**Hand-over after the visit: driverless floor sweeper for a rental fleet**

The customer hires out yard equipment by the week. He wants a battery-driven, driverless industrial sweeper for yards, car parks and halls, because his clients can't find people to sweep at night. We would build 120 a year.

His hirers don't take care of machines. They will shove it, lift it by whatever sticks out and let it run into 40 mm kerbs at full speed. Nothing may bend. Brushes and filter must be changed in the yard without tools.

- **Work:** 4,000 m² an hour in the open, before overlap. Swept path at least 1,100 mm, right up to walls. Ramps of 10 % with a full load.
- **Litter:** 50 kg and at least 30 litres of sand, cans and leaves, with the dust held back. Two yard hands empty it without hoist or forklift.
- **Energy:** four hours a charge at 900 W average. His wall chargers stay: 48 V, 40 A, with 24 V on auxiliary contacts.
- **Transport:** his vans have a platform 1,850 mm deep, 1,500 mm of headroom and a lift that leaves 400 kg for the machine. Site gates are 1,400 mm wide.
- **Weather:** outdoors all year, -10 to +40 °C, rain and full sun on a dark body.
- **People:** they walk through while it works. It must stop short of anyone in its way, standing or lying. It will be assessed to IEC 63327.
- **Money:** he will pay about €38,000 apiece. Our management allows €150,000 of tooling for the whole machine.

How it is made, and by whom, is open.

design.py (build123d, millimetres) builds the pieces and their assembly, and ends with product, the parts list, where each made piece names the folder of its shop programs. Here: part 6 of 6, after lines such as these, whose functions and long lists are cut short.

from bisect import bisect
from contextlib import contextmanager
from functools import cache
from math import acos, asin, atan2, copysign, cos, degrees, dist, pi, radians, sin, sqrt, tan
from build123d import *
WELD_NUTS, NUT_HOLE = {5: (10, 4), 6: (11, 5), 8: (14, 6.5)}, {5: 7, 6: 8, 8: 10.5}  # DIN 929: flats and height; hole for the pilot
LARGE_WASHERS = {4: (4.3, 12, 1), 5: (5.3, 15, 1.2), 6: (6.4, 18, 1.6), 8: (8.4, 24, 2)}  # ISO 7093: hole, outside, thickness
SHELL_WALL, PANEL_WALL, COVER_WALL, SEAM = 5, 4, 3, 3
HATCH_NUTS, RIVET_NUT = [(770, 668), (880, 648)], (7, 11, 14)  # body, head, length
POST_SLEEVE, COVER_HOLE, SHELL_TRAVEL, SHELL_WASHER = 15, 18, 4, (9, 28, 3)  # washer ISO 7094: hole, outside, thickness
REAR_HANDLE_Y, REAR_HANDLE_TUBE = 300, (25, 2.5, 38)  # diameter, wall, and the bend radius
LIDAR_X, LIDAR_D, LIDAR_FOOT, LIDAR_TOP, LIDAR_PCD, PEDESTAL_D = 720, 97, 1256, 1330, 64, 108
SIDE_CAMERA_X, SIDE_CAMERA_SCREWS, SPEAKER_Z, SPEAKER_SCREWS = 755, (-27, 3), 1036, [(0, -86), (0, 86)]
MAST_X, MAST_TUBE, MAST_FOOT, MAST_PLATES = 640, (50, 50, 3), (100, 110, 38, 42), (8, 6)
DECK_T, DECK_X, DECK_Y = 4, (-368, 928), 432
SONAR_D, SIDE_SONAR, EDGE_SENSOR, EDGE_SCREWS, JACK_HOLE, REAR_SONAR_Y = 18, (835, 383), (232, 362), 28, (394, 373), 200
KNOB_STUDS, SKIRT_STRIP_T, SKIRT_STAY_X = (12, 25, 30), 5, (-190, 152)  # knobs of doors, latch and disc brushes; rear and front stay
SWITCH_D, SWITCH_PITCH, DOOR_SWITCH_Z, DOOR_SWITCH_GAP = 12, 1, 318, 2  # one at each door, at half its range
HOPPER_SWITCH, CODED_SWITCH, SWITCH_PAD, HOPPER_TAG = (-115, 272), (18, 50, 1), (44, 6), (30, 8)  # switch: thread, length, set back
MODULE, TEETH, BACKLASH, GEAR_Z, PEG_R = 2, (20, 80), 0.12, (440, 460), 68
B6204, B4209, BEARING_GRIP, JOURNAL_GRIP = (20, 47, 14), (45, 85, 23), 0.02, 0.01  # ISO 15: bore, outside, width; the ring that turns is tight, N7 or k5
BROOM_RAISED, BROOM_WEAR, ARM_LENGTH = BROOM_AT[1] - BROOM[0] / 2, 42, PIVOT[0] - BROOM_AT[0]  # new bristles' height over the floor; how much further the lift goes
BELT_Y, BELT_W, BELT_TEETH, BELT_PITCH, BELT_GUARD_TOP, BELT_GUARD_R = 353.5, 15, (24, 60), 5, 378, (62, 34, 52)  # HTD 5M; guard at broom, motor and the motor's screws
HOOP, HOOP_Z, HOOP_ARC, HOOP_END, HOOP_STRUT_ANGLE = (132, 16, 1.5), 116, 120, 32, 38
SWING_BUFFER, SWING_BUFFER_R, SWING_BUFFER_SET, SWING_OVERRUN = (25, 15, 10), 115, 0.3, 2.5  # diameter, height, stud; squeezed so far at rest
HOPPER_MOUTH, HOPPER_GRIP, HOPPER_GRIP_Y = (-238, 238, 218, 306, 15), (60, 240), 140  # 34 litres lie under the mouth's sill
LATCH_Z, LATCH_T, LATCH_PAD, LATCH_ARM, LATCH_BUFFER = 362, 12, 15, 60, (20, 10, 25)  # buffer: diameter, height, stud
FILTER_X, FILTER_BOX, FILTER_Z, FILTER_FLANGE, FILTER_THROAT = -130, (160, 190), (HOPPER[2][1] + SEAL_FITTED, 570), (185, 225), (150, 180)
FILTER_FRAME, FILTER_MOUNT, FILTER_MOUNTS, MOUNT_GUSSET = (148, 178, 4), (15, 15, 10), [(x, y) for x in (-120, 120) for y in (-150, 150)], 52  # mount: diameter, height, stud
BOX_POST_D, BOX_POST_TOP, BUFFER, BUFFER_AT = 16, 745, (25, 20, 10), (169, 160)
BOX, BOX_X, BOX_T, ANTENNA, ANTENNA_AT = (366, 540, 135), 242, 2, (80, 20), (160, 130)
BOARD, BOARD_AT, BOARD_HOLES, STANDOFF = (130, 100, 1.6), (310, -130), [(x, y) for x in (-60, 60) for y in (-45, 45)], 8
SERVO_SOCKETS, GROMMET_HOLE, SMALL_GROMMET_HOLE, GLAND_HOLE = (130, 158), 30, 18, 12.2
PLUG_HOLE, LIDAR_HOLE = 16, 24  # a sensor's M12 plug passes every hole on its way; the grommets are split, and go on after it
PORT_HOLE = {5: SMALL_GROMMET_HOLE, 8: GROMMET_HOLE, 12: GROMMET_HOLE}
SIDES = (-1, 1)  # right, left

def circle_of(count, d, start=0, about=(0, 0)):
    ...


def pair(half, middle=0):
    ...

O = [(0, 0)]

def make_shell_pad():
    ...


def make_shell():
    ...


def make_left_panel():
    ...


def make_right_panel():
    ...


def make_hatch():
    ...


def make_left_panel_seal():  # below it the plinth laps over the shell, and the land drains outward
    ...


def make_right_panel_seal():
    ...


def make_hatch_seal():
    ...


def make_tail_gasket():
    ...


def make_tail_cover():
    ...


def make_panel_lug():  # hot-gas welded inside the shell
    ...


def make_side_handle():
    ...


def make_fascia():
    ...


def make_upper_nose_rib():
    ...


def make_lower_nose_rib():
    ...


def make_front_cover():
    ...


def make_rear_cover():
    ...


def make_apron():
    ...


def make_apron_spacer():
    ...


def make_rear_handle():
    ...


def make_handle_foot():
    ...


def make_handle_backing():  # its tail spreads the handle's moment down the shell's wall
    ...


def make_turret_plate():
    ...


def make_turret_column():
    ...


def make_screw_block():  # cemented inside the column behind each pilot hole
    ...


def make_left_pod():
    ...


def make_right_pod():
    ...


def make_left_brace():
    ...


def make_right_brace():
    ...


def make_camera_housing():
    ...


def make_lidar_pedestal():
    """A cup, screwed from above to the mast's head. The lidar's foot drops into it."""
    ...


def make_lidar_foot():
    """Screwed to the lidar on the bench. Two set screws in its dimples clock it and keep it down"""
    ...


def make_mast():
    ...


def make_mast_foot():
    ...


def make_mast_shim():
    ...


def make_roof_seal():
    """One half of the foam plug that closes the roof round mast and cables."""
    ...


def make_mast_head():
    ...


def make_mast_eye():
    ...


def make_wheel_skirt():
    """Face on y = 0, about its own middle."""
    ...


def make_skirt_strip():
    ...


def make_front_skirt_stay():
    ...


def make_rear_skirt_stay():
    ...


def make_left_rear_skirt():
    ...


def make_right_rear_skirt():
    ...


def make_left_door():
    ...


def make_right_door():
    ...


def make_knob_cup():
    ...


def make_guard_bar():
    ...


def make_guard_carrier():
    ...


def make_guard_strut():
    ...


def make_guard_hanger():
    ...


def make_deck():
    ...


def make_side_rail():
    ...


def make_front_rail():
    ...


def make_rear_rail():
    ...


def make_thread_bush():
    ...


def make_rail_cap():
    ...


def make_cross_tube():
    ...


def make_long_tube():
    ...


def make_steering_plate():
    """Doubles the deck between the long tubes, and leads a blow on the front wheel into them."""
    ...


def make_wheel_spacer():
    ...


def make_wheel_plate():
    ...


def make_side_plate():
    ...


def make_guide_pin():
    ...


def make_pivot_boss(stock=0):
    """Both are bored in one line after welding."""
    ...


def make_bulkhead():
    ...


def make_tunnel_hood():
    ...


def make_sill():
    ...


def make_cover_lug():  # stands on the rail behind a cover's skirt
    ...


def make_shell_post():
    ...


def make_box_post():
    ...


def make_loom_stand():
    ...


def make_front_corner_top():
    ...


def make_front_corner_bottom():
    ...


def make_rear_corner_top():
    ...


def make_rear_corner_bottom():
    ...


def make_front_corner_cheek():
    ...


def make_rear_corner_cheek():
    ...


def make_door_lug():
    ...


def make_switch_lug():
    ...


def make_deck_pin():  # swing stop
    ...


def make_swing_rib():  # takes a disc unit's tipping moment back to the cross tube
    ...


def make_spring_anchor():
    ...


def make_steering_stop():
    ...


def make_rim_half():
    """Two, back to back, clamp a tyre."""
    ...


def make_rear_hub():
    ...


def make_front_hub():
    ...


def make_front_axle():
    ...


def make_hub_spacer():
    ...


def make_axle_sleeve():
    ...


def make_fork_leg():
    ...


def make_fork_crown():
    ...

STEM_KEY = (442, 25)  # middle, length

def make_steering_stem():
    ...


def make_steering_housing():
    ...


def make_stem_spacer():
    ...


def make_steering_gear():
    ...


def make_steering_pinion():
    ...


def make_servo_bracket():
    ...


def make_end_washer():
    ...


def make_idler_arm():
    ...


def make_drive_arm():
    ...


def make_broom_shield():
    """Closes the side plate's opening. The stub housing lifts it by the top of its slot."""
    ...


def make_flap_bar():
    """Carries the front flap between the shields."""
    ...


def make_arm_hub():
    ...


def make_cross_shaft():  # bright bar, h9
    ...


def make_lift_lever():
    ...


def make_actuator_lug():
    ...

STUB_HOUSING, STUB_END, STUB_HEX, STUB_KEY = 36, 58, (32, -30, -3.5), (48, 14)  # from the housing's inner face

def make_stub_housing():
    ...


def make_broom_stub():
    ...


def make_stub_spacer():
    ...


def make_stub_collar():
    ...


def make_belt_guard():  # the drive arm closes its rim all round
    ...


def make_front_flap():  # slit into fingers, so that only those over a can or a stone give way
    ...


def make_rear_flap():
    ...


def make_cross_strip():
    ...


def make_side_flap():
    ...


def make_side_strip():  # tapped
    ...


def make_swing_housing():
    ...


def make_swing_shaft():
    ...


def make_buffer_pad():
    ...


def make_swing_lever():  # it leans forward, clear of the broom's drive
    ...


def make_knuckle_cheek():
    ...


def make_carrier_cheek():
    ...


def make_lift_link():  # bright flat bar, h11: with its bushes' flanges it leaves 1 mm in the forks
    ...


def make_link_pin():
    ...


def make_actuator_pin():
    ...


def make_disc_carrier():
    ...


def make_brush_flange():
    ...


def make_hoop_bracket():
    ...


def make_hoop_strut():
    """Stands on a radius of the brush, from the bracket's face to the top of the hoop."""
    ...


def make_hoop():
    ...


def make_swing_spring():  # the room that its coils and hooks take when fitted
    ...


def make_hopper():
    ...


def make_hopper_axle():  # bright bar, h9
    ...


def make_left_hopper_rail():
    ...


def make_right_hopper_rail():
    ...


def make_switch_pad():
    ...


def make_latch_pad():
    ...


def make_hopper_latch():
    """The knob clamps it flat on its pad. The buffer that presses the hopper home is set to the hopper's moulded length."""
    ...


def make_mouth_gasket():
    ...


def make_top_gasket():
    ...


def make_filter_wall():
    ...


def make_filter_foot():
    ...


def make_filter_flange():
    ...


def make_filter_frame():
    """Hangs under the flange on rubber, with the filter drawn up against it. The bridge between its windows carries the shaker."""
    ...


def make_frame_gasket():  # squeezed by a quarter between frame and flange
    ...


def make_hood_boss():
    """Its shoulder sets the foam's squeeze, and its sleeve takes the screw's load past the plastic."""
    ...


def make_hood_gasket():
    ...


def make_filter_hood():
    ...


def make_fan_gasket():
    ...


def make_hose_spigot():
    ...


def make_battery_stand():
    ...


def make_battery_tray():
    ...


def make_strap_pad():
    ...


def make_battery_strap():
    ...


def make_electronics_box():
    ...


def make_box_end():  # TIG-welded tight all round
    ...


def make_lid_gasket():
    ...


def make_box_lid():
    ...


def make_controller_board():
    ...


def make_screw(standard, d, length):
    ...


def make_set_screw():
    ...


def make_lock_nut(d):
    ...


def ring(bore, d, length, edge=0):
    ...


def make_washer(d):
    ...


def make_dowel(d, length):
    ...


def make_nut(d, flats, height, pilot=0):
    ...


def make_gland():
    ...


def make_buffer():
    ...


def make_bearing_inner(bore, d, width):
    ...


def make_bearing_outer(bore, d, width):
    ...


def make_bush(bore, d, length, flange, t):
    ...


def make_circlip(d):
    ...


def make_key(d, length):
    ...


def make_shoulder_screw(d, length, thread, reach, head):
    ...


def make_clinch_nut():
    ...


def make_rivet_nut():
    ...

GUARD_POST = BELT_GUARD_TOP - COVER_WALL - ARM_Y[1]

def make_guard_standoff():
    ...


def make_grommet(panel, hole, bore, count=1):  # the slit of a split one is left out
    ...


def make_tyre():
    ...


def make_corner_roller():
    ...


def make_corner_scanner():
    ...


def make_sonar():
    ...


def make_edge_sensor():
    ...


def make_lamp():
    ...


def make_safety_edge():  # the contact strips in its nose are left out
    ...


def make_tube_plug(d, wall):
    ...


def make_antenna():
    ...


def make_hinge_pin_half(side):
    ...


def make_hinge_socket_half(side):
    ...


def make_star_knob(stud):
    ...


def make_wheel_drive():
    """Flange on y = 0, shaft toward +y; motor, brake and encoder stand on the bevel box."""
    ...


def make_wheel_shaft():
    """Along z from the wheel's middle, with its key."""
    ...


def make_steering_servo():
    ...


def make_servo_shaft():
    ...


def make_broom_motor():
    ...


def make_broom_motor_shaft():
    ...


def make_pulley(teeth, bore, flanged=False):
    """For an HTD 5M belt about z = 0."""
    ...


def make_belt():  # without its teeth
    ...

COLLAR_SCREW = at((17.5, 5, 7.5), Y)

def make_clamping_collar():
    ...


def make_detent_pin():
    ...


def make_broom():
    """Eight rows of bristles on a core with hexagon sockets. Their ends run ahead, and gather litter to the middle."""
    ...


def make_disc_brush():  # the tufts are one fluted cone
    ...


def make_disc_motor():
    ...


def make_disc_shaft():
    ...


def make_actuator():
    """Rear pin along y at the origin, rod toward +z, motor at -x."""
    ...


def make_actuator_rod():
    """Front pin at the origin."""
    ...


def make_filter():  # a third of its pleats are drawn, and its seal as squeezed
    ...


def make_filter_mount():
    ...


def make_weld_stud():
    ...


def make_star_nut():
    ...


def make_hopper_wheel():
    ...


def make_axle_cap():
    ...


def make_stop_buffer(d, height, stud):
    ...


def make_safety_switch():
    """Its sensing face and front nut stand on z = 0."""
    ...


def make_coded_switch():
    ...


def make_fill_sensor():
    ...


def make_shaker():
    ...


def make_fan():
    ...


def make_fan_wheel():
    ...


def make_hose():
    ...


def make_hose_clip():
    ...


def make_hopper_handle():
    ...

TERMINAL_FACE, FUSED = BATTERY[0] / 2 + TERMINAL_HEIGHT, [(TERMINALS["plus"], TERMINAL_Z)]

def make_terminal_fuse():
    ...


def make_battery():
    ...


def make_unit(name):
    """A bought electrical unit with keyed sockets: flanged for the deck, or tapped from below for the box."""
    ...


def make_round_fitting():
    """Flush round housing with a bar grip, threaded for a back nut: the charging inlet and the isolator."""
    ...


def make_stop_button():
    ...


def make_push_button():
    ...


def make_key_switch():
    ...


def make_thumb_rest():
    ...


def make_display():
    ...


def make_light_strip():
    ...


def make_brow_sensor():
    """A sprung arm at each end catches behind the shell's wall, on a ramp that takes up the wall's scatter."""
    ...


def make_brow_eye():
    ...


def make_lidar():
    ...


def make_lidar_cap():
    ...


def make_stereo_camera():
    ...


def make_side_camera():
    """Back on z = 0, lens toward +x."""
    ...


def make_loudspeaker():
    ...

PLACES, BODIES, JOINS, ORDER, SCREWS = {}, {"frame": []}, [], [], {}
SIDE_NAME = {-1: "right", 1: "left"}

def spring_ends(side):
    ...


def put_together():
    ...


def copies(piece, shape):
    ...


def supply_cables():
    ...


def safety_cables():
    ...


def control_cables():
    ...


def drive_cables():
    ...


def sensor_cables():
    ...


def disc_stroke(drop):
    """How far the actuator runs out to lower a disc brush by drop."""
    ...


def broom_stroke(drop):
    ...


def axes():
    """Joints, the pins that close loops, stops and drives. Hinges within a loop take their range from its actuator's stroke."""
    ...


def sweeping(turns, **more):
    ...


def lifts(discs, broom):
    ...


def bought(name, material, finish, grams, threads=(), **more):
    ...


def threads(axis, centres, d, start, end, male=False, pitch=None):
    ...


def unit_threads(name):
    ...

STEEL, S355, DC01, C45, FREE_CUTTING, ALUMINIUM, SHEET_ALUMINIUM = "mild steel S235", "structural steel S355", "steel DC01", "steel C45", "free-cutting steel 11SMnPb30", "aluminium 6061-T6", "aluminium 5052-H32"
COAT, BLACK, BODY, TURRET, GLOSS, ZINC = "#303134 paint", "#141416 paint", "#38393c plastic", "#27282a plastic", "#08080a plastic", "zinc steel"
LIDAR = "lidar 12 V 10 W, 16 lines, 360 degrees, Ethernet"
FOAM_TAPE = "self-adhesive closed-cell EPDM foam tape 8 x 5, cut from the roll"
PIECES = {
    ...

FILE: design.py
    "Filter": bought("pleated polyester panel filter, 3 m2, with seal and centre rib", "PP", "white plastic", 2400),
    "Exhaust hose": bought("flexible air hose, bore 80", "rubber EPDM", "light grey rubber", 380),
    "Hose clip": bought("worm drive hose clip 80-100, DIN 3017", "stainless steel", "steel", 30, flexible=True),
    "Hopper handle": bought("bow handle 120, M8 inserts", "PA6", "black plastic", 70, threads("z", [(u, 0) for u in pair(HOPPER_GRIP[0])], 8, 0, 17)),
    "Hopper wheel": bought("solid wheel 75 x 32, bore 12, plain bearing, rubber on nylon, 50 kg", "PA6", "grey plastic", 123),
    "Axle cap": bought("domed steel cap with toothed washer, knocked onto a plain axle of 12", "spring steel", ZINC, 4),
    "Coded switch": bought("coded RFID safety switch 24 V, M18x1, assured range 20 mm", "stainless steel", "steel", 55, threads("z", O, CODED_SWITCH[0], 0, -CODED_SWITCH[1], True, SWITCH_PITCH)),
    "Hopper tag": bought("coded RFID disc tag 30 x 8 with M5 bush", "PA6", "yellow plastic", 8, threads("z", O, 5, 0, HOPPER_TAG[1])),
    "Switch nut M18": bought("thin panel nut M18x1, hexagon 24, 4 thick, brass", "brass", "nickel", 8, threads("z", O, CODED_SWITCH[0], 0, 4, pitch=SWITCH_PITCH)),
    "Fill sensor": bought("sealed radar level sensor 12 V 1 W", "PA6", "black plastic", 70),
    "Latch buffer": bought("rubber buffer 20 x 10, stud M6x25", "rubber and steel", "black rubber", 12, threads("z", O, 6, LATCH_BUFFER[1], sum(LATCH_BUFFER[1:]), True)),
    "Swing buffer": bought("rubber buffer 25 x 15, 70 Shore A, 235 N/mm, bonded stud M6x10 with nylon patch", "rubber NR", "black rubber", 15, threads("z", O, 6, SWING_BUFFER[1], sum(SWING_BUFFER[1:]), True)),
    "Star knob M6x12": bought("star knob 32, M6x12 stud, DIN 6336", "PA6 and steel", "black plastic", 15, threads("z", O, 6, 0, -KNOB_STUDS[0], True)),
    "Star knob M6x25": bought("star knob 32, M6x25 stud, DIN 6336", "PA6 and steel", "black plastic", 17, threads("z", O, 6, 0, -KNOB_STUDS[1], True)),
    "Star knob M6x30": bought("star knob 32, M6x30 stud with nylon patch, DIN 6336", "PA6 and steel", "black plastic", 18, threads("z", O, 6, 0, -KNOB_STUDS[2], True)),
    "Star knob M8": bought("star knob 40, M8 threaded bush, DIN 6336", "PA6 and steel", "black plastic", 21, threads("z", O, 8, 0, 14)),
    "Left hinge pin": bought("weld-on lift-off flag hinge 10 x 50, left hand", STEEL, COAT, 22),
    "Left hinge socket": bought("weld-on lift-off flag hinge 10 x 50, left hand", STEEL, COAT, 14),
    "Right hinge pin": bought("weld-on lift-off flag hinge 10 x 50, right hand", STEEL, COAT, 22),
    "Right hinge socket": bought("weld-on lift-off flag hinge 10 x 50, right hand", STEEL, COAT, 14),
    "Safety edge": bought("pressure-sensitive safety edge 32 x 410 for tube 20, with end caps, lead and 8k2 resistor", "rubber EPDM", "#303134 rubber", 220),
    "Thumb rest": bought("self-adhesive thumb rest for tube 25", "rubber EPDM", "#d8cc10 rubber", 8),
    "Left panel seal": bought(FOAM_TAPE + ", 1.6 m, left", "foam", "black foam", 11),
    "Right panel seal": bought(FOAM_TAPE + ", 1.6 m, right", "foam", "black foam", 11),
    "Hatch seal": bought(FOAM_TAPE + ", 0.5 m", "foam", "black foam", 3),
    "Battery": bought("LiFePO4 battery 48 V 100 Ah, steel case, with BMS protection, thermistor, CAN and 24 V wake input", "steel", "#274a7a paint", 48000, threads("x", FUSED, 8, TERMINAL_FACE, TERMINAL_FACE - 14)),
    "Main fuse": bought("terminal fuse 58 V 80 A in an insulated holder, M8 stud", "PA6 and copper", "red plastic", 45, threads("z", O, 8, 0, -11, True)),
    "Traction driver": bought("sealed two-channel brushless motor driver 48 V, 2 x 30 A, brake outputs, CAN", "aluminium", "aluminium", 1100),
    "Broom driver": bought("sealed brushless motor driver 48 V 25 A, CAN", "aluminium", "aluminium", 700),
    "Disc driver": bought("sealed two-channel brushless motor driver 48 V, 2 x 6 A, CAN", "aluminium", "aluminium", 480),
    "Fuse box": bought("sealed fuse box 58 V 80 A: branch fuses, negative bar, precharge, key relay with low-voltage cut-off", "PA6", "black plastic", 650),
    "Contactor": bought("sealed contactor 48 V 100 A, coil 24 V with suppressor", "PA6", "black plastic", 380),
    "Output junction": bought("sealed M12 junction box, 6 ports", "PA6", "yellow plastic", 200),
    "Sensor hub": bought("sealed M12 sensor hub 12 V, 7 ports, Ethernet", "PA6", "black plastic", 260),
    "Navigation computer": bought("fanless navigation computer 12 V 45 W with IMU and CAN", "aluminium", "black paint", 1400, unit_threads("Navigation computer")),
    "Router": bought("Ethernet switch with mobile router and GNSS, 12 V 6 W", "aluminium", "grey paint", 300, unit_threads("Router")),
    "Safety controller": bought("two-channel safety controller 24 V, with scanner, 8k2 edge and monitored reset inputs, two-axis speed monitor and three relay outputs", "aluminium", "yellow paint", 720, unit_threads("Safety controller")),
    "Converter 24 V": bought("DC-DC converter 48 V to 24 V, 10 A", "aluminium", "aluminium", 380, unit_threads("Converter 24 V")),
    "Converter 12 V": bought("DC-DC converter 48 V to 12 V, 12 A", "aluminium", "aluminium", 380, unit_threads("Converter 12 V")),
    "Charging inlet": bought("flush charging socket 58 V 40 A with pilot contact, two auxiliary contacts 24 V and twist cap", "PA6", TURRET, 160, threads("z", O, 58, -1, -20, True, 2)),
    "Battery isolator": bought("flush battery isolator switch 58 V 100 A", "PA6", TURRET, 190, threads("z", O, 58, -1, -20, True, 2)),
    "Back nut M58": bought("back nut M58x2", "PA6", "black plastic", 11, threads("z", O, 58, 0, 8, pitch=2)),
    "Emergency stop button": bought("emergency stop button 22 mm, 40 mm head, twist release, 2 NC", "PA6", "red plastic", 56, threads("z", O, 22, -0.5, -14, True, 1.5)),
    "Key switch": bought("sealed key switch 22 mm, off and on, 2 NO", "PA6", "black plastic", 70, threads("z", O, 22, -0.5, -14, True, 1.5)),
    "Reset button": bought("sealed push button 22 mm, flush, blue, 1 NO", "PA6", "blue plastic", 35, threads("z", O, 22, -0.5, -14, True, 1.5)),
    "Start button": bought("sealed push button 22 mm, flush, green, 1 NO", "PA6", "green plastic", 35, threads("z", O, 22, -0.5, -14, True, 1.5)),
    "Back nut M22": bought("back nut M22x1.5", "PA6", "grey plastic", 4, threads("z", O, 22, 0, 6, pitch=1.5)),
    "Lidar": bought(LIDAR, "aluminium", GLOSS, 800, threads("z", circle_of(3, LIDAR_PCD), 6, 0, 12)),
    "Lidar cap": bought(LIDAR, "aluminium", "#9a9ca0 paint", 150),
    "Corner scanner": bought("safety laser scanner 24 V 3 W, switched protective fields to 2 m, 80 ms, two safe outputs and data", "PC", GLOSS, 170),
    "Stereo camera": bought("stereo camera 12 V 4 W with cover glass", "aluminium", GLOSS, 140),
    "Side camera": bought("sealed camera 12 V 2 W", "aluminium", GLOSS, 90, threads("z", [(u, 0) for u in SIDE_CAMERA_SCREWS], 4, 0, 10)),
    "Loudspeaker": bought("slim sealed loudspeaker 8 ohm 5 W", "ABS", "black plastic", 90, threads("z", SPEAKER_SCREWS, 4, 0, -9)),
    "Ultrasonic sensor": bought("ultrasonic sensor 12 V, hole 18", "PA6", "#b4b6ba plastic", 15),
    "Edge sensor": bought("time-of-flight distance sensor 12 V", "PA6", GLOSS, 45, threads("z", [(u, 0) for u in pair(EDGE_SCREWS)], 5, 0, -13)),
    "Safety switch": bought("inductive safety sensor 24 V, M12x1, range 4 mm", "stainless steel", "steel", 30, threads("z", O, SWITCH_D, 0, -45, True, SWITCH_PITCH)),
    "Switch nut M12": bought("thin panel nut M12x1, hexagon 17, 4 thick, brass", "brass", "nickel", 4.6, threads("z", O, SWITCH_D, 0, 4, pitch=SWITCH_PITCH)),
    "Brow depth sensor": bought("snap-in depth sensor bar 12 V 2 W", "PC", GLOSS, 30),
    "Docking receiver": bought("infrared receiver 12 V, M10x1", "PC", GLOSS, 3, threads("z", O, 10, -0.5, -14, True, 1)),
    "Back nut M10": bought("thin panel nut M10x1, hexagon 14, 3 thick, brass", "brass", "nickel", 2.5, threads("z", O, 10, 0, 3, pitch=1)),
    "Back nut M12": bought("thin panel nut M12x1.5, hexagon 15, 2.8 thick, brass", "brass", "nickel", 2.4, threads("z", O, 12, 0, 2.8, pitch=1.5)),
    "Cable gland": {"bought": "GLAND M12"},
    "Weld nut M5": bought("hexagon weld nut DIN 929 M5, unplated", STEEL, COAT, 1.7, threads("z", O, 5, -0.7, WELD_NUTS[5][1])),
    "Weld nut M6": bought("hexagon weld nut DIN 929 M6, unplated", STEEL, COAT, 2.5, threads("z", O, 6, -0.7, WELD_NUTS[6][1])),
    "Weld nut M8": bought("hexagon weld nut DIN 929 M8, unplated", STEEL, COAT, 5.3, threads("z", O, 8, -0.7, WELD_NUTS[8][1])),
    "Rivet nut M5": bought("slotted blind rivet nut M5 for plastics, spacer head 11 x 3.5, hole 7", "steel", ZINC, 4, threads("z", O, 5, -SHELL_WALL - 1, -RIVET_NUT[2])),
    "Weld stud M8x120": bought("threaded weld stud ISO 13918 M8 x 120, unplated", STEEL, BLACK, 40, threads("z", O, 8, 80, 120, True)),
    "Large washer M4": bought("large or penny washer ISO7093 M4, 12 x 1, zinc steel", "mild steel", ZINC, 0.8),
    "Large washer M5": bought("large or penny washer ISO7093 M5, 15 x 1.2, black zinc steel", "mild steel", "black zinc steel", 1.5),
    "Large washer M6": bought("large or penny washer ISO7093 M6, 18 x 1.6, zinc steel", "mild steel", ZINC, 2.8),
    "Large washer M8": bought("large or penny washer ISO7093 M8, 24 x 2, zinc steel", "mild steel", ZINC, 6.2),
    "Shell washer": bought("extra large washer ISO7094 M8, 28 x 3, zinc steel", "mild steel", ZINC, 13),
    "Display": bought("sealed bar display 350 x 86, 12 V 5 W", "PC", GLOSS, 300),
    "Light strip": bought("LED light strip with diffuser, 24 V 8 W", "PC", "#a4a6aa plastic", 90),
    "Head lamp": bought("flush sealed LED lamp 24 V 6 W, 134 x 30", "PC", "white plastic", 110),
    "Deck grommet 5": bought("split sealing grommet, hole 18, for 1 cable of 5, 4 mm panel", "rubber EPDM", "black rubber", 3),
    "Deck grommet 8": bought("split sealing grommet, hole 30, for 1 cable of 8, 4 mm panel", "rubber EPDM", "black rubber", 9),
    "Deck grommet 12": bought("split sealing grommet, hole 30, for 1 cable of 12, 4 mm panel", "rubber EPDM", "black rubber", 8),
    "Box grommet 1x8": bought("split sealing grommet, hole 30, for 1 cable of 8, 2 mm panel", "rubber EPDM", "black rubber", 7),
    "Box grommet 3x5": bought("split sealing grommet, hole 30, for 3 cables of 5, 2 mm panel", "rubber EPDM", "black rubber", 7),
    "Box grommet 4x5": bought("split sealing grommet, hole 30, for 4 cables of 5, 2 mm panel", "rubber EPDM", "black rubber", 6),
    "Loom bush": bought("quick-fit cable bush with tapered lip, hole 30, bore 24, 4 mm panel", "rubber EPDM", "black rubber", 4),
    "Mast grommet": bought("quick-fit cable bush with tapered lip, hole 24, bore 18, 6 mm panel", "rubber EPDM", "black rubber", 4),
    "Handle plug": bought("push-in plug for tube 25 x 2.5", "rubber EPDM", "black rubber", 5),
    "Hoop plug": bought("push-in plug for tube 16 x 1.5", "rubber EPDM", "black rubber", 2),
    "Antenna": bought("self-adhesive puck antenna for mobile radio and GNSS", "ABS", "black plastic", 80),
    "Rubber buffer": bought("rubber buffer 25 x 20, two studs M6x10", "rubber and steel", "black rubber", 28, threads("z", O, 6, 0, -BUFFER[2], True) + threads("z", O, 6, BUFFER[1], sum(BUFFER[1:]), True)),
    "Filter mount": bought("rubber buffer mount 15 x 15 M4, stud 10 mm and tapped hole, 45 Shore A, 30 N/mm", "rubber and steel", "black rubber", 7, threads("z", O, 4, 0, 5) + threads("z", O, 4, FILTER_MOUNT[1], sum(FILTER_MOUNT[1:]), True)),
    "Bearing 6204 inner": bought("sealed ball bearing 6204-2RS", "steel", "steel", 34),
    "Bearing 6204 outer": bought("sealed ball bearing 6204-2RS", "steel", "steel", 72),
    "Bearing 4209 inner": bought("sealed double-row ball bearing 4209-2RS", "steel", "steel", 190),
    "Bearing 4209 outer": bought("sealed double-row ball bearing 4209-2RS", "steel", "steel", 350),
    "Bush 12": bought("flanged plain bush 12 x 16 x 10, flange 22 x 2, plastic", "filled pa6 with solid lubricant", "dark grey plastic", 1.5),
    "Bush 25": bought("flanged plain bush 25 x 28 x 21.5, flange 35, plastic", "filled pa6 with solid lubricant", "dark grey plastic", 5),
    "Circlip 6": bought("shaft circlip DIN 471 6 x 0.7, groove 5.7 x 0.8", "spring steel", "blackened spring steel", 0.14, flexible=True),
    "Circlip 12": bought("shaft circlip DIN 471 12 x 1, groove 11.5 x 1.1", "spring steel", "blackened spring steel", 0.5, flexible=True),
    "Circlip 25": bought("shaft circlip DIN 471 25 x 1.2, groove 23.9 x 1.3", "spring steel", "blackened spring steel", 1.9),
    "Support washer 25": bought("support washer DIN 988 25 x 35 x 2", "spring steel", ZINC, 7.4),
    "Key 6x6x14": bought("parallel key DIN6885 A 6 x 6 x 14, steel C45", C45, "bright steel", 3.6),
    "Key 8x7x25": bought("parallel key DIN6885 A 8 x 7 x 25, steel C45", C45, "bright steel", 10),
    "Actuator pin": bought("clevis pin 6 x 40 with circlip groove", "steel", ZINC, 10),
    "Detent pin": bought("detent pin 8 x 40 with ring, stainless", "stainless steel 304", "steel", 24),
    "Clamping collar": bought("slit clamping collar 25 x 45 x 15, for a screw M6", "steel", ZINC, 115, threads("y", [(COLLAR_SCREW.position.X, COLLAR_SCREW.position.Z)], 6, -0.8, -14)),
    "Spring pin 5x30": bought("slotted spring pin ISO 8752 5 x 30", "spring steel", "zinc steel", 3),
    "Shoulder screw 12x40": bought("shoulder screw 12 x 40, M10, ISO 7379, 12.9, zinc flake ISO 10683", "alloy steel 12.9", "zinc flake steel", 58, threads("z", O, 10, 0, -16, True)),
    "Guard standoff": bought("hexagon standoff M6 x 45, male and female", "steel", ZINC, 27, threads("z", O, 6, 0, -7, True) + threads("z", O, 6, GUARD_POST, GUARD_POST - 12)),
    "Lock nut M4": {"bought": "ISO10511 M4"},
    "Lock nut M6": {"bought": "ISO7040 M6"},
    "Lock nut M8": {"bought": "ISO7040 M8"},
    "Lock nut M16": {"bought": "ISO7040 M16"},
    "Lock nut M20": {"bought": "ISO7040 M20"},
    "Washer M16": {"bought": "ISO7089 M16"},
    "Washer M20": {"bought": "ISO7089 M20"},
    "Dowel pin 6x16": {"bought": "ISO2338 6x16"},
    "Clinch nut M5": {"bought": "CLINCH M5"},
    "Standoff M3x10": {"bought": "STANDOFF M3x10"},
    "Insert M5x8": {"bought": "INSERT M5x8"},
}

if __name__ == "__main__":
    put_together()
    assembly = Compound(children=[
        *copies("Deck", make_deck()),  # Deck
        *copies("Side rail", make_side_rail()),  # Side rail
        *copies("Front rail", make_front_rail()),  # Front rail
        *copies("Rear rail", make_rear_rail()),  # Rear rail
        *copies("Rail cap", make_rail_cap()),  # Rail cap
        *copies("Front corner top", make_front_corner_top()),  # Front corner top
        *copies("Front corner bottom", make_front_corner_bottom()),  # Front corner bottom
        *copies("Front corner cheek", make_front_corner_cheek()),  # Front corner cheek
        *copies("Rear corner top", make_rear_corner_top()),  # Rear corner top
        *copies("Rear corner bottom", make_rear_corner_bottom()),  # Rear corner bottom
        *copies("Rear corner cheek", make_rear_corner_cheek()),  # Rear corner cheek
        *copies("Cross tube", make_cross_tube()),  # Cross tube
        *copies("Long tube", make_long_tube()),  # Long tube
        *copies("Steering plate", make_steering_plate()),  # Steering plate
        *copies("Wheel spacer", make_wheel_spacer()),  # Wheel spacer
        *copies("Wheel plate", make_wheel_plate()),  # Wheel plate
        *copies("Filter wall", make_filter_wall()),  # Filter wall
        *copies("Filter foot", make_filter_foot()),  # Filter foot
        *copies("Filter flange", make_filter_flange()),  # Filter flange
        *copies("Filter frame", make_filter_frame()),  # Filter frame
        *copies("Hood boss", make_hood_boss()),  # Hood boss
        *copies("Switch pad", make_switch_pad()),  # Switch pad
        *copies("Side plate", make_side_plate()),  # Side plate
        *copies("Bulkhead", make_bulkhead()),  # Bulkhead
        *copies("Tunnel hood", make_tunnel_hood()),  # Tunnel hood
        *copies("Pivot boss", make_pivot_boss()),  # Pivot boss
        *copies("Guide pin", make_guide_pin()),  # Guide pin
        *copies("Swing housing", make_swing_housing()),  # Swing housing
        *copies("Deck pin", make_deck_pin()),  # Deck pin
        *copies("Spring anchor", make_spring_anchor()),  # Spring anchor
        *copies("Actuator lug", make_actuator_lug()),  # Actuator lug
        *copies("Door lug", make_door_lug()),  # Door lug
        *copies("Switch lug", make_switch_lug()),  # Switch lug
        *copies("Latch pad", make_latch_pad()),  # Latch pad
        *copies("Sill", make_sill()),  # Sill
        *copies("Cover lug", make_cover_lug()),  # Cover lug

        *copies("Shell post", make_shell_post()),  # Shell post
        *copies("Shell pad", make_shell_pad()),  # Shell pad
        *copies("Steering stop", make_steering_stop()),  # Steering stop
        *copies("Hose spigot", make_hose_spigot()),  # Hose spigot
        *copies("Battery tray", make_battery_tray()),  # Battery tray
        *copies("Battery stand", make_battery_stand()),  # Battery stand
        *copies("Thread bush", make_thread_bush()),  # Thread bush
        *copies("Swing rib", make_swing_rib()),  # Swing rib
        *copies("Front skirt stay", make_front_skirt_stay()),  # Front skirt stay
        *copies("Rear skirt stay", make_rear_skirt_stay()),  # Rear skirt stay
        *copies("Box post", make_box_post()),  # Box post
        *copies("Loom stand", make_loom_stand()),  # Loom stand
        *copies("Wheel skirt", make_wheel_skirt()),  # Wheel skirt
        *copies("Skirt strip", make_skirt_strip()),  # Skirt strip
        *copies("Left rear skirt", make_left_rear_skirt()),  # Left rear skirt
        *copies("Right rear skirt", make_right_rear_skirt()),  # Right rear skirt
        *copies("Guard strut", make_guard_strut()),  # Guard strut
        *copies("Guard carrier", make_guard_carrier()),  # Guard carrier
        *copies("Guard bar", make_guard_bar()),  # Guard bar
        *copies("Left door", make_left_door()),  # Left door
        *copies("Right door", make_right_door()),  # Right door
        *copies("Knob cup", make_knob_cup()),  # Knob cup
        *copies("Guard hanger", make_guard_hanger()),  # Guard hanger
        *copies("Swing shaft", make_swing_shaft()),  # Swing shaft
        *copies("Knuckle cheek", make_knuckle_cheek()),  # Knuckle cheek
        *copies("Lift link", make_lift_link()),  # Lift link
        *copies("Brush flange", make_brush_flange()),  # Brush flange
        *copies("Left hopper rail", make_left_hopper_rail()),  # Left hopper rail
        *copies("Right hopper rail", make_right_hopper_rail()),  # Right hopper rail
        *copies("Hopper latch", make_hopper_latch()),  # Hopper latch
        *copies("Fork crown", make_fork_crown()),  # Fork crown
        *copies("Fork leg", make_fork_leg()),  # Fork leg
        *copies("Servo bracket", make_servo_bracket()),  # Servo bracket
        *copies("Drive arm", make_drive_arm()),  # Drive arm
        *copies("Idler arm", make_idler_arm()),  # Idler arm
        *copies("Arm hub", make_arm_hub()),  # Arm hub
        *copies("Broom shield", make_broom_shield()),  # Broom shield
        *copies("Flap bar", make_flap_bar()),  # Flap bar
        *copies("Lift lever", make_lift_lever()),  # Lift lever
        *copies("Swing lever", make_swing_lever()),  # Swing lever
        *copies("Buffer pad", make_buffer_pad()),  # Buffer pad
        *copies("Carrier cheek", make_carrier_cheek()),  # Carrier cheek
        *copies("Disc carrier", make_disc_carrier()),  # Disc carrier
        *copies("Hoop bracket", make_hoop_bracket()),  # Hoop bracket
        *copies("Hoop strut", make_hoop_strut()),  # Hoop strut
        *copies("Hoop", make_hoop()),  # Hoop
        *copies("Battery strap", make_battery_strap()),  # Battery strap
        *copies("Mast", make_mast()),  # Mast
        *copies("Mast foot", make_mast_foot()),  # Mast foot
        *copies("Mast shim", make_mast_shim()),  # Mast shim
        *copies("Mast head", make_mast_head()),  # Mast head
        *copies("Mast eye", make_mast_eye()),  # Mast eye
        *copies("Upper nose rib", make_upper_nose_rib()),  # Upper nose rib
        *copies("Lower nose rib", make_lower_nose_rib()),  # Lower nose rib
        *copies("Rear handle", make_rear_handle()),  # Rear handle
        *copies("Handle foot", make_handle_foot()),  # Handle foot
        *copies("Steering stem", make_steering_stem()),  # Steering stem
        *copies("Rim half", make_rim_half()),  # Rim half
        *copies("Rear hub", make_rear_hub()),  # Rear hub
        *copies("Front hub", make_front_hub()),  # Front hub
        *copies("Front axle", make_front_axle()),  # Front axle
        *copies("Steering housing", make_steering_housing()),  # Steering housing
        *copies("Stub housing", make_stub_housing()),  # Stub housing
        *copies("Broom stub", make_broom_stub()),  # Broom stub
        *copies("Cross shaft", make_cross_shaft()),  # Cross shaft
        *copies("Hopper axle", make_hopper_axle()),  # Hopper axle
        *copies("Link pin", make_link_pin()),  # Link pin
        *copies("Steering gear", make_steering_gear()),  # Steering gear
        *copies("Steering pinion", make_steering_pinion()),  # Steering pinion
        *copies("Hub spacer", make_hub_spacer()),  # Hub spacer
        *copies("Axle sleeve", make_axle_sleeve()),  # Axle sleeve
        *copies("Stem spacer", make_stem_spacer()),  # Stem spacer
        *copies("Stub spacer", make_stub_spacer()),  # Stub spacer
        *copies("Stub collar", make_stub_collar()),  # Stub collar
        *copies("End washer", make_end_washer()),  # End washer
        *copies("Cross strip", make_cross_strip()),  # Cross strip
        *copies("Side strip", make_side_strip()),  # Side strip
        *copies("Apron spacer", make_apron_spacer()),  # Apron spacer
        *copies("Handle backing", make_handle_backing()),  # Handle backing
        *copies("Swing spring", make_swing_spring()),  # Swing spring
        *copies("Front flap", make_front_flap()),  # Front flap
        *copies("Rear flap", make_rear_flap()),  # Rear flap
        *copies("Side flap", make_side_flap()),  # Side flap
        *copies("Strap pad", make_strap_pad()),  # Strap pad
        *copies("Hood gasket", make_hood_gasket()),  # Hood gasket
        *copies("Frame gasket", make_frame_gasket()),  # Frame gasket
        *copies("Mouth gasket", make_mouth_gasket()),  # Mouth gasket
        *copies("Top gasket", make_top_gasket()),  # Top gasket
        *copies("Fan gasket", make_fan_gasket()),  # Fan gasket
        *copies("Lid gasket", make_lid_gasket()),  # Lid gasket
        *copies("Roof seal", make_roof_seal()),  # Roof seal
        *copies("Tail gasket", make_tail_gasket()),  # Tail gasket
        *copies("Electronics box", make_electronics_box()),  # Electronics box
        *copies("Box end", make_box_end()),  # Box end
        *copies("Box lid", make_box_lid()),  # Box lid
        *copies("Tail cover", make_tail_cover()),  # Tail cover
        *copies("Lidar pedestal", make_lidar_pedestal()),  # Lidar pedestal
        *copies("Lidar foot", make_lidar_foot()),  # Lidar foot
        *copies("Controller board", make_controller_board()),  # Controller board
        *copies("Shell", make_shell()),  # Shell
        *copies("Hopper", make_hopper()),  # Hopper
        *copies("Panel lug", make_panel_lug()),  # Panel lug
        *copies("Left panel", make_left_panel()),  # Left panel
        *copies("Right panel", make_right_panel()),  # Right panel
        *copies("Front cover", make_front_cover()),  # Front cover
        *copies("Rear cover", make_rear_cover()),  # Rear cover
        *copies("Apron", make_apron()),  # Apron
        *copies("Filter hood", make_filter_hood()),  # Filter hood
        *copies("Belt guard", make_belt_guard()),  # Belt guard
        *copies("Turret plate", make_turret_plate()),  # Turret plate
        *copies("Fascia", make_fascia()),  # Fascia
        *copies("Side handle", make_side_handle()),  # Side handle
        *copies("Turret column", make_turret_column()),  # Turret column
        *copies("Screw block", make_screw_block()),  # Screw block
        *copies("Left brace", make_left_brace()),  # Left brace
        *copies("Right brace", make_right_brace()),  # Right brace
        *copies("Left pod", make_left_pod()),  # Left pod
        *copies("Right pod", make_right_pod()),  # Right pod
        *copies("Hatch", make_hatch()),  # Hatch
        *copies("Camera housing", make_camera_housing()),  # Camera housing
        *copies("Wheel drive", make_wheel_drive()),  # Wheel drive
        *copies("Wheel drive shaft", make_wheel_shaft()),  # Wheel drive shaft
        *copies("Steering servo", make_steering_servo()),  # Steering servo
        *copies("Steering servo shaft", make_servo_shaft()),  # Steering servo shaft
        *copies("Broom motor", make_broom_motor()),  # Broom motor
        *copies("Broom motor shaft", make_broom_motor_shaft()),  # Broom motor shaft
        *copies("Disc motor", make_disc_motor()),  # Disc motor
        *copies("Disc motor shaft", make_disc_shaft()),  # Disc motor shaft
        *copies("Lift actuator", make_actuator()),  # Lift actuator
        *copies("Lift actuator rod", make_actuator_rod()),  # Lift actuator rod
        *copies("Suction fan", make_fan()),  # Suction fan
        *copies("Suction fan impeller", make_fan_wheel()),  # Suction fan impeller
        *copies("Shaker", make_shaker()),  # Shaker
        *copies("Tyre", make_tyre()),  # Tyre
        *copies("Corner roller", make_corner_roller()),  # Corner roller
        *copies("Roller broom", make_broom()),  # Roller broom
        *copies("Disc brush", make_disc_brush()),  # Disc brush
        *copies("Broom pulley", make_pulley(BELT_TEETH[1], 20)),  # Broom pulley
        *copies("Motor pulley", make_pulley(BELT_TEETH[0], 14, True)),  # Motor pulley
        *copies("Toothed belt", make_belt()),  # Toothed belt
        *copies("Filter", make_filter()),  # Filter
        *copies("Exhaust hose", make_hose()),  # Exhaust hose
        *copies("Hose clip", make_hose_clip()),  # Hose clip
        *copies("Hopper handle", make_hopper_handle()),  # Hopper handle
        *copies("Hopper wheel", make_hopper_wheel()),  # Hopper wheel
        *copies("Axle cap", make_axle_cap()),  # Axle cap
        *copies("Coded switch", make_coded_switch()),  # Coded switch
        *copies("Hopper tag", ring(5, *HOPPER_TAG)),  # Hopper tag
        *copies("Switch nut M18", make_nut(CODED_SWITCH[0], 24, 4)),  # Switch nut M18
        *copies("Fill sensor", make_fill_sensor()),  # Fill sensor
        *copies("Latch buffer", make_stop_buffer(*LATCH_BUFFER)),  # Latch buffer
        *copies("Swing buffer", make_stop_buffer(*SWING_BUFFER)),  # Swing buffer
        *copies("Star knob M6x12", make_star_knob(KNOB_STUDS[0])),  # Star knob M6x12
        *copies("Star knob M6x25", make_star_knob(KNOB_STUDS[1])),  # Star knob M6x25
        *copies("Star knob M6x30", make_star_knob(KNOB_STUDS[2])),  # Star knob M6x30
        *copies("Star knob M8", make_star_nut()),  # Star knob M8
        *copies("Left hinge pin", make_hinge_pin_half(1)),  # Left hinge pin
        *copies("Left hinge socket", make_hinge_socket_half(1)),  # Left hinge socket
        *copies("Right hinge pin", make_hinge_pin_half(-1)),  # Right hinge pin
        *copies("Right hinge socket", make_hinge_socket_half(-1)),  # Right hinge socket
        *copies("Safety edge", make_safety_edge()),  # Safety edge
        *copies("Thumb rest", make_thumb_rest()),  # Thumb rest
        *copies("Left panel seal", make_left_panel_seal()),  # Left panel seal
        *copies("Right panel seal", make_right_panel_seal()),  # Right panel seal
        *copies("Hatch seal", make_hatch_seal()),  # Hatch seal
        *copies("Battery", make_battery()),  # Battery
        *copies("Main fuse", make_terminal_fuse()),  # Main fuse
        *copies("Traction driver", make_unit("Traction driver")),  # Traction driver
        *copies("Broom driver", make_unit("Broom driver")),  # Broom driver
        *copies("Disc driver", make_unit("Disc driver")),  # Disc driver
        *copies("Fuse box", make_unit("Fuse box")),  # Fuse box
        *copies("Contactor", make_unit("Contactor")),  # Contactor
        *copies("Output junction", make_unit("Output junction")),  # Output junction
        *copies("Sensor hub", make_unit("Sensor hub")),  # Sensor hub
        *copies("Navigation computer", make_unit("Navigation computer")),  # Navigation computer
        *copies("Router", make_unit("Router")),  # Router
        *copies("Safety controller", make_unit("Safety controller")),  # Safety controller
        *copies("Converter 24 V", make_unit("Converter 24 V")),  # Converter 24 V
        *copies("Converter 12 V", make_unit("Converter 12 V")),  # Converter 12 V
        *copies("Charging inlet", make_round_fitting()),  # Charging inlet
        *copies("Battery isolator", make_round_fitting()),  # Battery isolator
        *copies("Back nut M58", ring(58, 70, 8)),  # Back nut M58
        *copies("Emergency stop button", make_stop_button()),  # Emergency stop button
        *copies("Key switch", make_key_switch()),  # Key switch
        *copies("Reset button", make_push_button()),  # Reset button
        *copies("Start button", make_push_button()),  # Start button
        *copies("Back nut M22", ring(22, 29, 6)),  # Back nut M22
        *copies("Lidar", make_lidar()),  # Lidar
        *copies("Lidar cap", make_lidar_cap()),  # Lidar cap
        *copies("Corner scanner", make_corner_scanner()),  # Corner scanner
        *copies("Stereo camera", make_stereo_camera()),  # Stereo camera
        *copies("Side camera", make_side_camera()),  # Side camera
        *copies("Loudspeaker", make_loudspeaker()),  # Loudspeaker
        *copies("Ultrasonic sensor", make_sonar()),  # Ultrasonic sensor
        *copies("Edge sensor", make_edge_sensor()),  # Edge sensor
        *copies("Safety switch", make_safety_switch()),  # Safety switch
        *copies("Switch nut M12", make_nut(SWITCH_D, 17, 4)),  # Switch nut M12
        *copies("Brow depth sensor", make_brow_sensor()),  # Brow depth sensor
        *copies("Docking receiver", make_brow_eye()),  # Docking receiver
        *copies("Back nut M10", make_nut(10, 14, 3)),  # Back nut M10
        *copies("Back nut M12", make_nut(12, 15, 2.8)),  # Back nut M12
        *copies("Cable gland", make_gland()),  # Cable gland
        *copies("Weld nut M5", make_nut(5, *WELD_NUTS[5], NUT_HOLE[5])),  # Weld nut M5
        *copies("Weld nut M6", make_nut(6, *WELD_NUTS[6], NUT_HOLE[6])),  # Weld nut M6
        *copies("Weld nut M8", make_nut(8, *WELD_NUTS[8], NUT_HOLE[8])),  # Weld nut M8
        *copies("Rivet nut M5", make_rivet_nut()),  # Rivet nut M5
        *copies("Weld stud M8x120", make_weld_stud()),  # Weld stud M8x120
        *copies("Large washer M4", ring(*LARGE_WASHERS[4])),  # Large washer M4
        *copies("Large washer M5", ring(*LARGE_WASHERS[5])),  # Large washer M5
        *copies("Large washer M6", ring(*LARGE_WASHERS[6])),  # Large washer M6
        *copies("Large washer M8", ring(*LARGE_WASHERS[8])),  # Large washer M8
        *copies("Shell washer", ring(*SHELL_WASHER)),  # Shell washer
        *copies("Display", make_display()),  # Display
        *copies("Light strip", make_light_strip()),  # Light strip
        *copies("Head lamp", make_lamp()),  # Head lamp
        *copies("Deck grommet 5", make_grommet(DECK_T, PORT_HOLE[5], 5)),  # Deck grommet 5
        *copies("Deck grommet 8", make_grommet(DECK_T, PORT_HOLE[8], 8)),  # Deck grommet 8
        *copies("Deck grommet 12", make_grommet(DECK_T, PORT_HOLE[12], 12)),  # Deck grommet 12
        *copies("Box grommet 1x8", make_grommet(BOX_T, GROMMET_HOLE, 8, 1)),  # Box grommet 1x8
        *copies("Box grommet 3x5", make_grommet(BOX_T, GROMMET_HOLE, 5, 3)),  # Box grommet 3x5
        *copies("Box grommet 4x5", make_grommet(BOX_T, GROMMET_HOLE, 5, 4)),  # Box grommet 4x5
        *copies("Loom bush", make_grommet(DECK_T, GROMMET_HOLE, GROMMET_HOLE - 6)),  # Loom bush
        *copies("Mast grommet", make_grommet(MAST_PLATES[1], LIDAR_HOLE, LIDAR_HOLE - 6)),  # Mast grommet
        *copies("Handle plug", make_tube_plug(*REAR_HANDLE_TUBE[:2])),  # Handle plug
        *copies("Hoop plug", make_tube_plug(*HOOP[1:])),  # Hoop plug
        *copies("Antenna", make_antenna()),  # Antenna
        *copies("Rubber buffer", make_buffer()),  # Rubber buffer
        *copies("Filter mount", make_filter_mount()),  # Filter mount
        *copies("Bearing 6204 inner", make_bearing_inner(*B6204)),  # Bearing 6204 inner
        *copies("Bearing 6204 outer", make_bearing_outer(*B6204)),  # Bearing 6204 outer
        *copies("Bearing 4209 inner", make_bearing_inner(*B4209)),  # Bearing 4209 inner
        *copies("Bearing 4209 outer", make_bearing_outer(*B4209)),  # Bearing 4209 outer
        *copies("Bush 12", make_bush(12, 16, 10, 22, 2)),  # Bush 12
        *copies("Bush 25", make_bush(25, 28, 21.5, 35, 1.5)),  # Bush 25
        *copies("Circlip 6", make_circlip(6)),  # Circlip 6
        *copies("Circlip 12", make_circlip(12)),  # Circlip 12
        *copies("Circlip 25", make_circlip(25)),  # Circlip 25
        *copies("Support washer 25", ring(25.1, 35, 2)),  # Support washer 25
        *copies("Key 6x6x14", make_key(20, STUB_KEY[1])),  # Key 6x6x14
        *copies("Key 8x7x25", make_key(25, STEM_KEY[1])),  # Key 8x7x25
        *copies("Actuator pin", make_actuator_pin()),  # Actuator pin
        *copies("Detent pin", make_detent_pin()),  # Detent pin
        *copies("Clamping collar", make_clamping_collar()),  # Clamping collar
        *copies("Spring pin 5x30", ring(3, 5, 30, 0.3)),  # Spring pin 5x30
        *copies("Shoulder screw 12x40", make_shoulder_screw(12, 40.1, 10, 16, 18)),  # Shoulder screw 12x40
        *copies("Guard standoff", make_guard_standoff()),  # Guard standoff
        *copies("Lock nut M4", make_lock_nut(4)),  # Lock nut M4
        *copies("Lock nut M6", make_lock_nut(6)),  # Lock nut M6
        *copies("Lock nut M8", make_lock_nut(8)),  # Lock nut M8
        *copies("Lock nut M16", make_lock_nut(16)),  # Lock nut M16
        *copies("Lock nut M20", make_lock_nut(20)),  # Lock nut M20
        *copies("Washer M16", make_washer(16)),  # Washer M16
        *copies("Washer M20", make_washer(20)),  # Washer M20
        *copies("Dowel pin 6x16", make_dowel(6, 16)),  # Dowel pin 6x16
        *copies("Clinch nut M5", make_clinch_nut()),  # Clinch nut M5
        *copies("Standoff M3x10", ring(3, 4.2, BOX_T + STANDOFF)),  # Standoff M3x10
        *copies("Insert M5x8", ring(5, 6, -8)),  # Insert M5x8
        *copies("Button screw M4x10 with nylon patch", make_screw("ISO7380", 4, 10)),  # Button screw M4x10 with nylon patch
        *copies("Button screw M4x16 with nylon patch", make_screw("ISO7380", 4, 16)),  # Button screw M4x16 with nylon patch
        *copies("Button screw M4x8 with nylon patch", make_screw("ISO7380", 4, 8)),  # Button screw M4x8 with nylon patch
        *copies("Button screw M5x10 with nylon patch", make_screw("ISO7380", 5, 10)),  # Button screw M5x10 with nylon patch
        *copies("Button screw M5x14 with nylon patch", make_screw("ISO7380", 5, 14)),  # Button screw M5x14 with nylon patch
        *copies("Button screw M5x16 with nylon patch", make_screw("ISO7380", 5, 16)),  # Button screw M5x16 with nylon patch
        *copies("Button screw M5x50 with nylon patch", make_screw("ISO7380", 5, 50)),  # Button screw M5x50 with nylon patch
        *copies("Button screw M5x8 with nylon patch", make_screw("ISO7380", 5, 8)),  # Button screw M5x8 with nylon patch
        *copies("Button screw M6x16 with nylon patch", make_screw("ISO7380", 6, 16)),  # Button screw M6x16 with nylon patch
        *copies("Cap screw M3x6 with nylon patch", make_screw("ISO4762", 3, 6)),  # Cap screw M3x6 with nylon patch
        *copies("Cap screw M6x10 with nylon patch", make_screw("ISO4762", 6, 10)),  # Cap screw M6x10 with nylon patch
        *copies("Cap screw M6x12 with nylon patch", make_screw("ISO4762", 6, 12)),  # Cap screw M6x12 with nylon patch
        *copies("Cap screw M6x16 with nylon patch", make_screw("ISO4762", 6, 16)),  # Cap screw M6x16 with nylon patch
        *copies("Cap screw M6x20 with nylon patch", make_screw("ISO4762", 6, 20)),  # Cap screw M6x20 with nylon patch
        *copies("Cap screw M6x75 with nylon patch", make_screw("ISO4762", 6, 75)),  # Cap screw M6x75 with nylon patch
        *copies("Cap screw M8x20 with nylon patch", make_screw("ISO4762", 8, 20)),  # Cap screw M8x20 with nylon patch
        *copies("Cap screw M8x30 with nylon patch", make_screw("ISO4762", 8, 30)),  # Cap screw M8x30 with nylon patch
        *copies("Countersunk screw M5x12 with nylon patch", make_screw("ISO10642", 5, 12)),  # Countersunk screw M5x12 with nylon patch
        *copies("Countersunk screw M5x20 with nylon patch", make_screw("ISO10642", 5, 20)),  # Countersunk screw M5x20 with nylon patch
        *copies("Hexagon screw M10x20 with nylon patch", make_screw("ISO4017", 10, 20)),  # Hexagon screw M10x20 with nylon patch
        *copies("Hexagon screw M8x16 with nylon patch", make_screw("ISO4017", 8, 16)),  # Hexagon screw M8x16 with nylon patch
        *copies("Hexagon screw M8x55 with nylon patch", make_screw("ISO4017", 8, 55)),  # Hexagon screw M8x55 with nylon patch
        *copies("Set screw M5x12 with nylon patch", make_set_screw()),  # Set screw M5x12 with nylon patch
        *copies("Tapping screw 4.2x13", make_screw("TAPPING", 4.2, 13)),  # Tapping screw 4.2x13
    ])
    product = {
        "name": "Autonomous industrial floor sweeper",
        "yearly": 120,
        "pieces": {**PIECES, **SCREWS},
        "bodies": BODIES,
        "joins": JOINS,
        **axes(),
        "couples": [
            {"follows": "steering pinion", "drive": "steering", "ratio": -TEETH[1] / TEETH[0], "between": ["Steering pinion-1", "Steering gear-1"]},
            {"follows": "broom motor", "drive": "broom", "between": ["Motor pulley-1", "Broom pulley-1"], "belt": "Toothed belt-1"},
        ],
        "springs": [{"copy": f"Swing spring-{k}", "from": [f"{SIDE_NAME[side]} swing", spring_ends(side)[0]], "to": ["frame", spring_ends(side)[1]]} for k, side in enumerate(SIDES, 1)],
        "bends": [["Top gasket-1", "Hopper-1"], *([f"Swing buffer-{k}", f"Side rail-{k}"] for k in (1, 2))],
        "rolls": {"along": [1, 0, 0], "wheels": [["front wheel", "Tyre-1"], ["right wheel", "Tyre-2"], ["left wheel", "Tyre-3"]]},
        # 48 V, 80 A: battery plus, terminal fuse 80 A, isolator, fuse box; back from its negative bar to battery minus.
        # Charging, 40 A from a charger on the wall: inlet, third contactor, fuse 50 A in the fuse box, isolator; back from the negative bar.
        #   The charger's own 24 V, on the inlet's auxiliary contacts, closes that contactor and wakes the battery's BMS, so a flat pack charges too.
        #   Without it the inlet is dead. Its pilot contact drops the drives. No mains comes aboard, and the frame carries no current.
        # 48 V switched: fuse box, two contactors in series, back to its branch fuses: traction driver 60 A, broom driver 25 A,
        #   disc driver 15 A, steering servo 10 A, fan 15 A. The safety controller opens both, and the spring brakes close, on the stop button,
        #   a scanner's protective field, overspeed, either safety edge, either door, the hopper, the key, the charger's pilot, or a missed watchdog pulse.
        # Protective fields: the controller reads both wheel encoders, and switches the four scanners' fields with speed and direction.
        #   On level ground a field may be drawn in to dock or to turn at a wall. It then allows 0.1 m/s, which stops within a safety edge's travel.
        # Restart: only a field that is clear again lets the machine go on by itself, after a warning. All else needs reset, then start, at the tail.
        # 24 V, 10 A: converter, fused ahead of the contactors; feeds the safety controller with its scanners, and through its third output the controller board.
        # 12 V, 12 A: converter, likewise; feeds the computer, and from it router, sensor hubs and all sensors in their data cables.
        #   The key relay in the fuse box drops both converters when the key is off or the pack is down to 46 V.
        # Wheel motors, their brakes and encoders: traction driver; broom motor: broom driver; brush motors: disc driver;
        #   one hybrid cable each. The servo and the fan have their own drivers; the fan's speed line comes from the board.
        # CAN: servo, disc driver, broom driver, computer, controller board, traction driver, battery.
        # Lift actuators (H-bridges, 2 A), head lamps and light strip: controller board, trunk cable, output junction. Shaker: board.
        # Lidar, three cameras, brow sensor, display, loudspeaker: computer. Ultrasonic, edge, fill and docking sensors: hubs.
        # Hubs, computer and antenna: router.
        "cables": [*supply_cables(), *safety_cables(), *control_cables(), *drive_cables(), *sensor_cables()],
        "order": ORDER,
        "tools": [{"on": "Hopper-1", "at": [FILTER_X, 0, 180], "payload_kg": 50}],
        "carries": [{"on": ["Hopper-1"], "newtons": 490}],
        "show": [
            {"move": lifts(disc_stroke(37), broom_stroke(BROOM_RAISED - 0.5)), "seconds": 1},
            {"move": sweeping(3, roll=700), "seconds": 2.5, "steady": True},
            {"move": sweeping(4, steering=45, **{"right swing": 20}), "seconds": 0.9, "steady": True},
            {"move": sweeping(5, steering=-45, **{"right swing": 0, "left swing": 20}), "seconds": 1.2, "steady": True},
            {"move": {"steering": 0, "left swing": 0, **lifts(0, 0)}, "seconds": 1},
        ],
        # The width is taken over the disc brushes.
        "spec": {"grams": 354000, "size": [1660, 1260, 1330], "volts": 48, "watts": 900, "run_hours": 4, "use": "vehicle, outdoor"},
    }
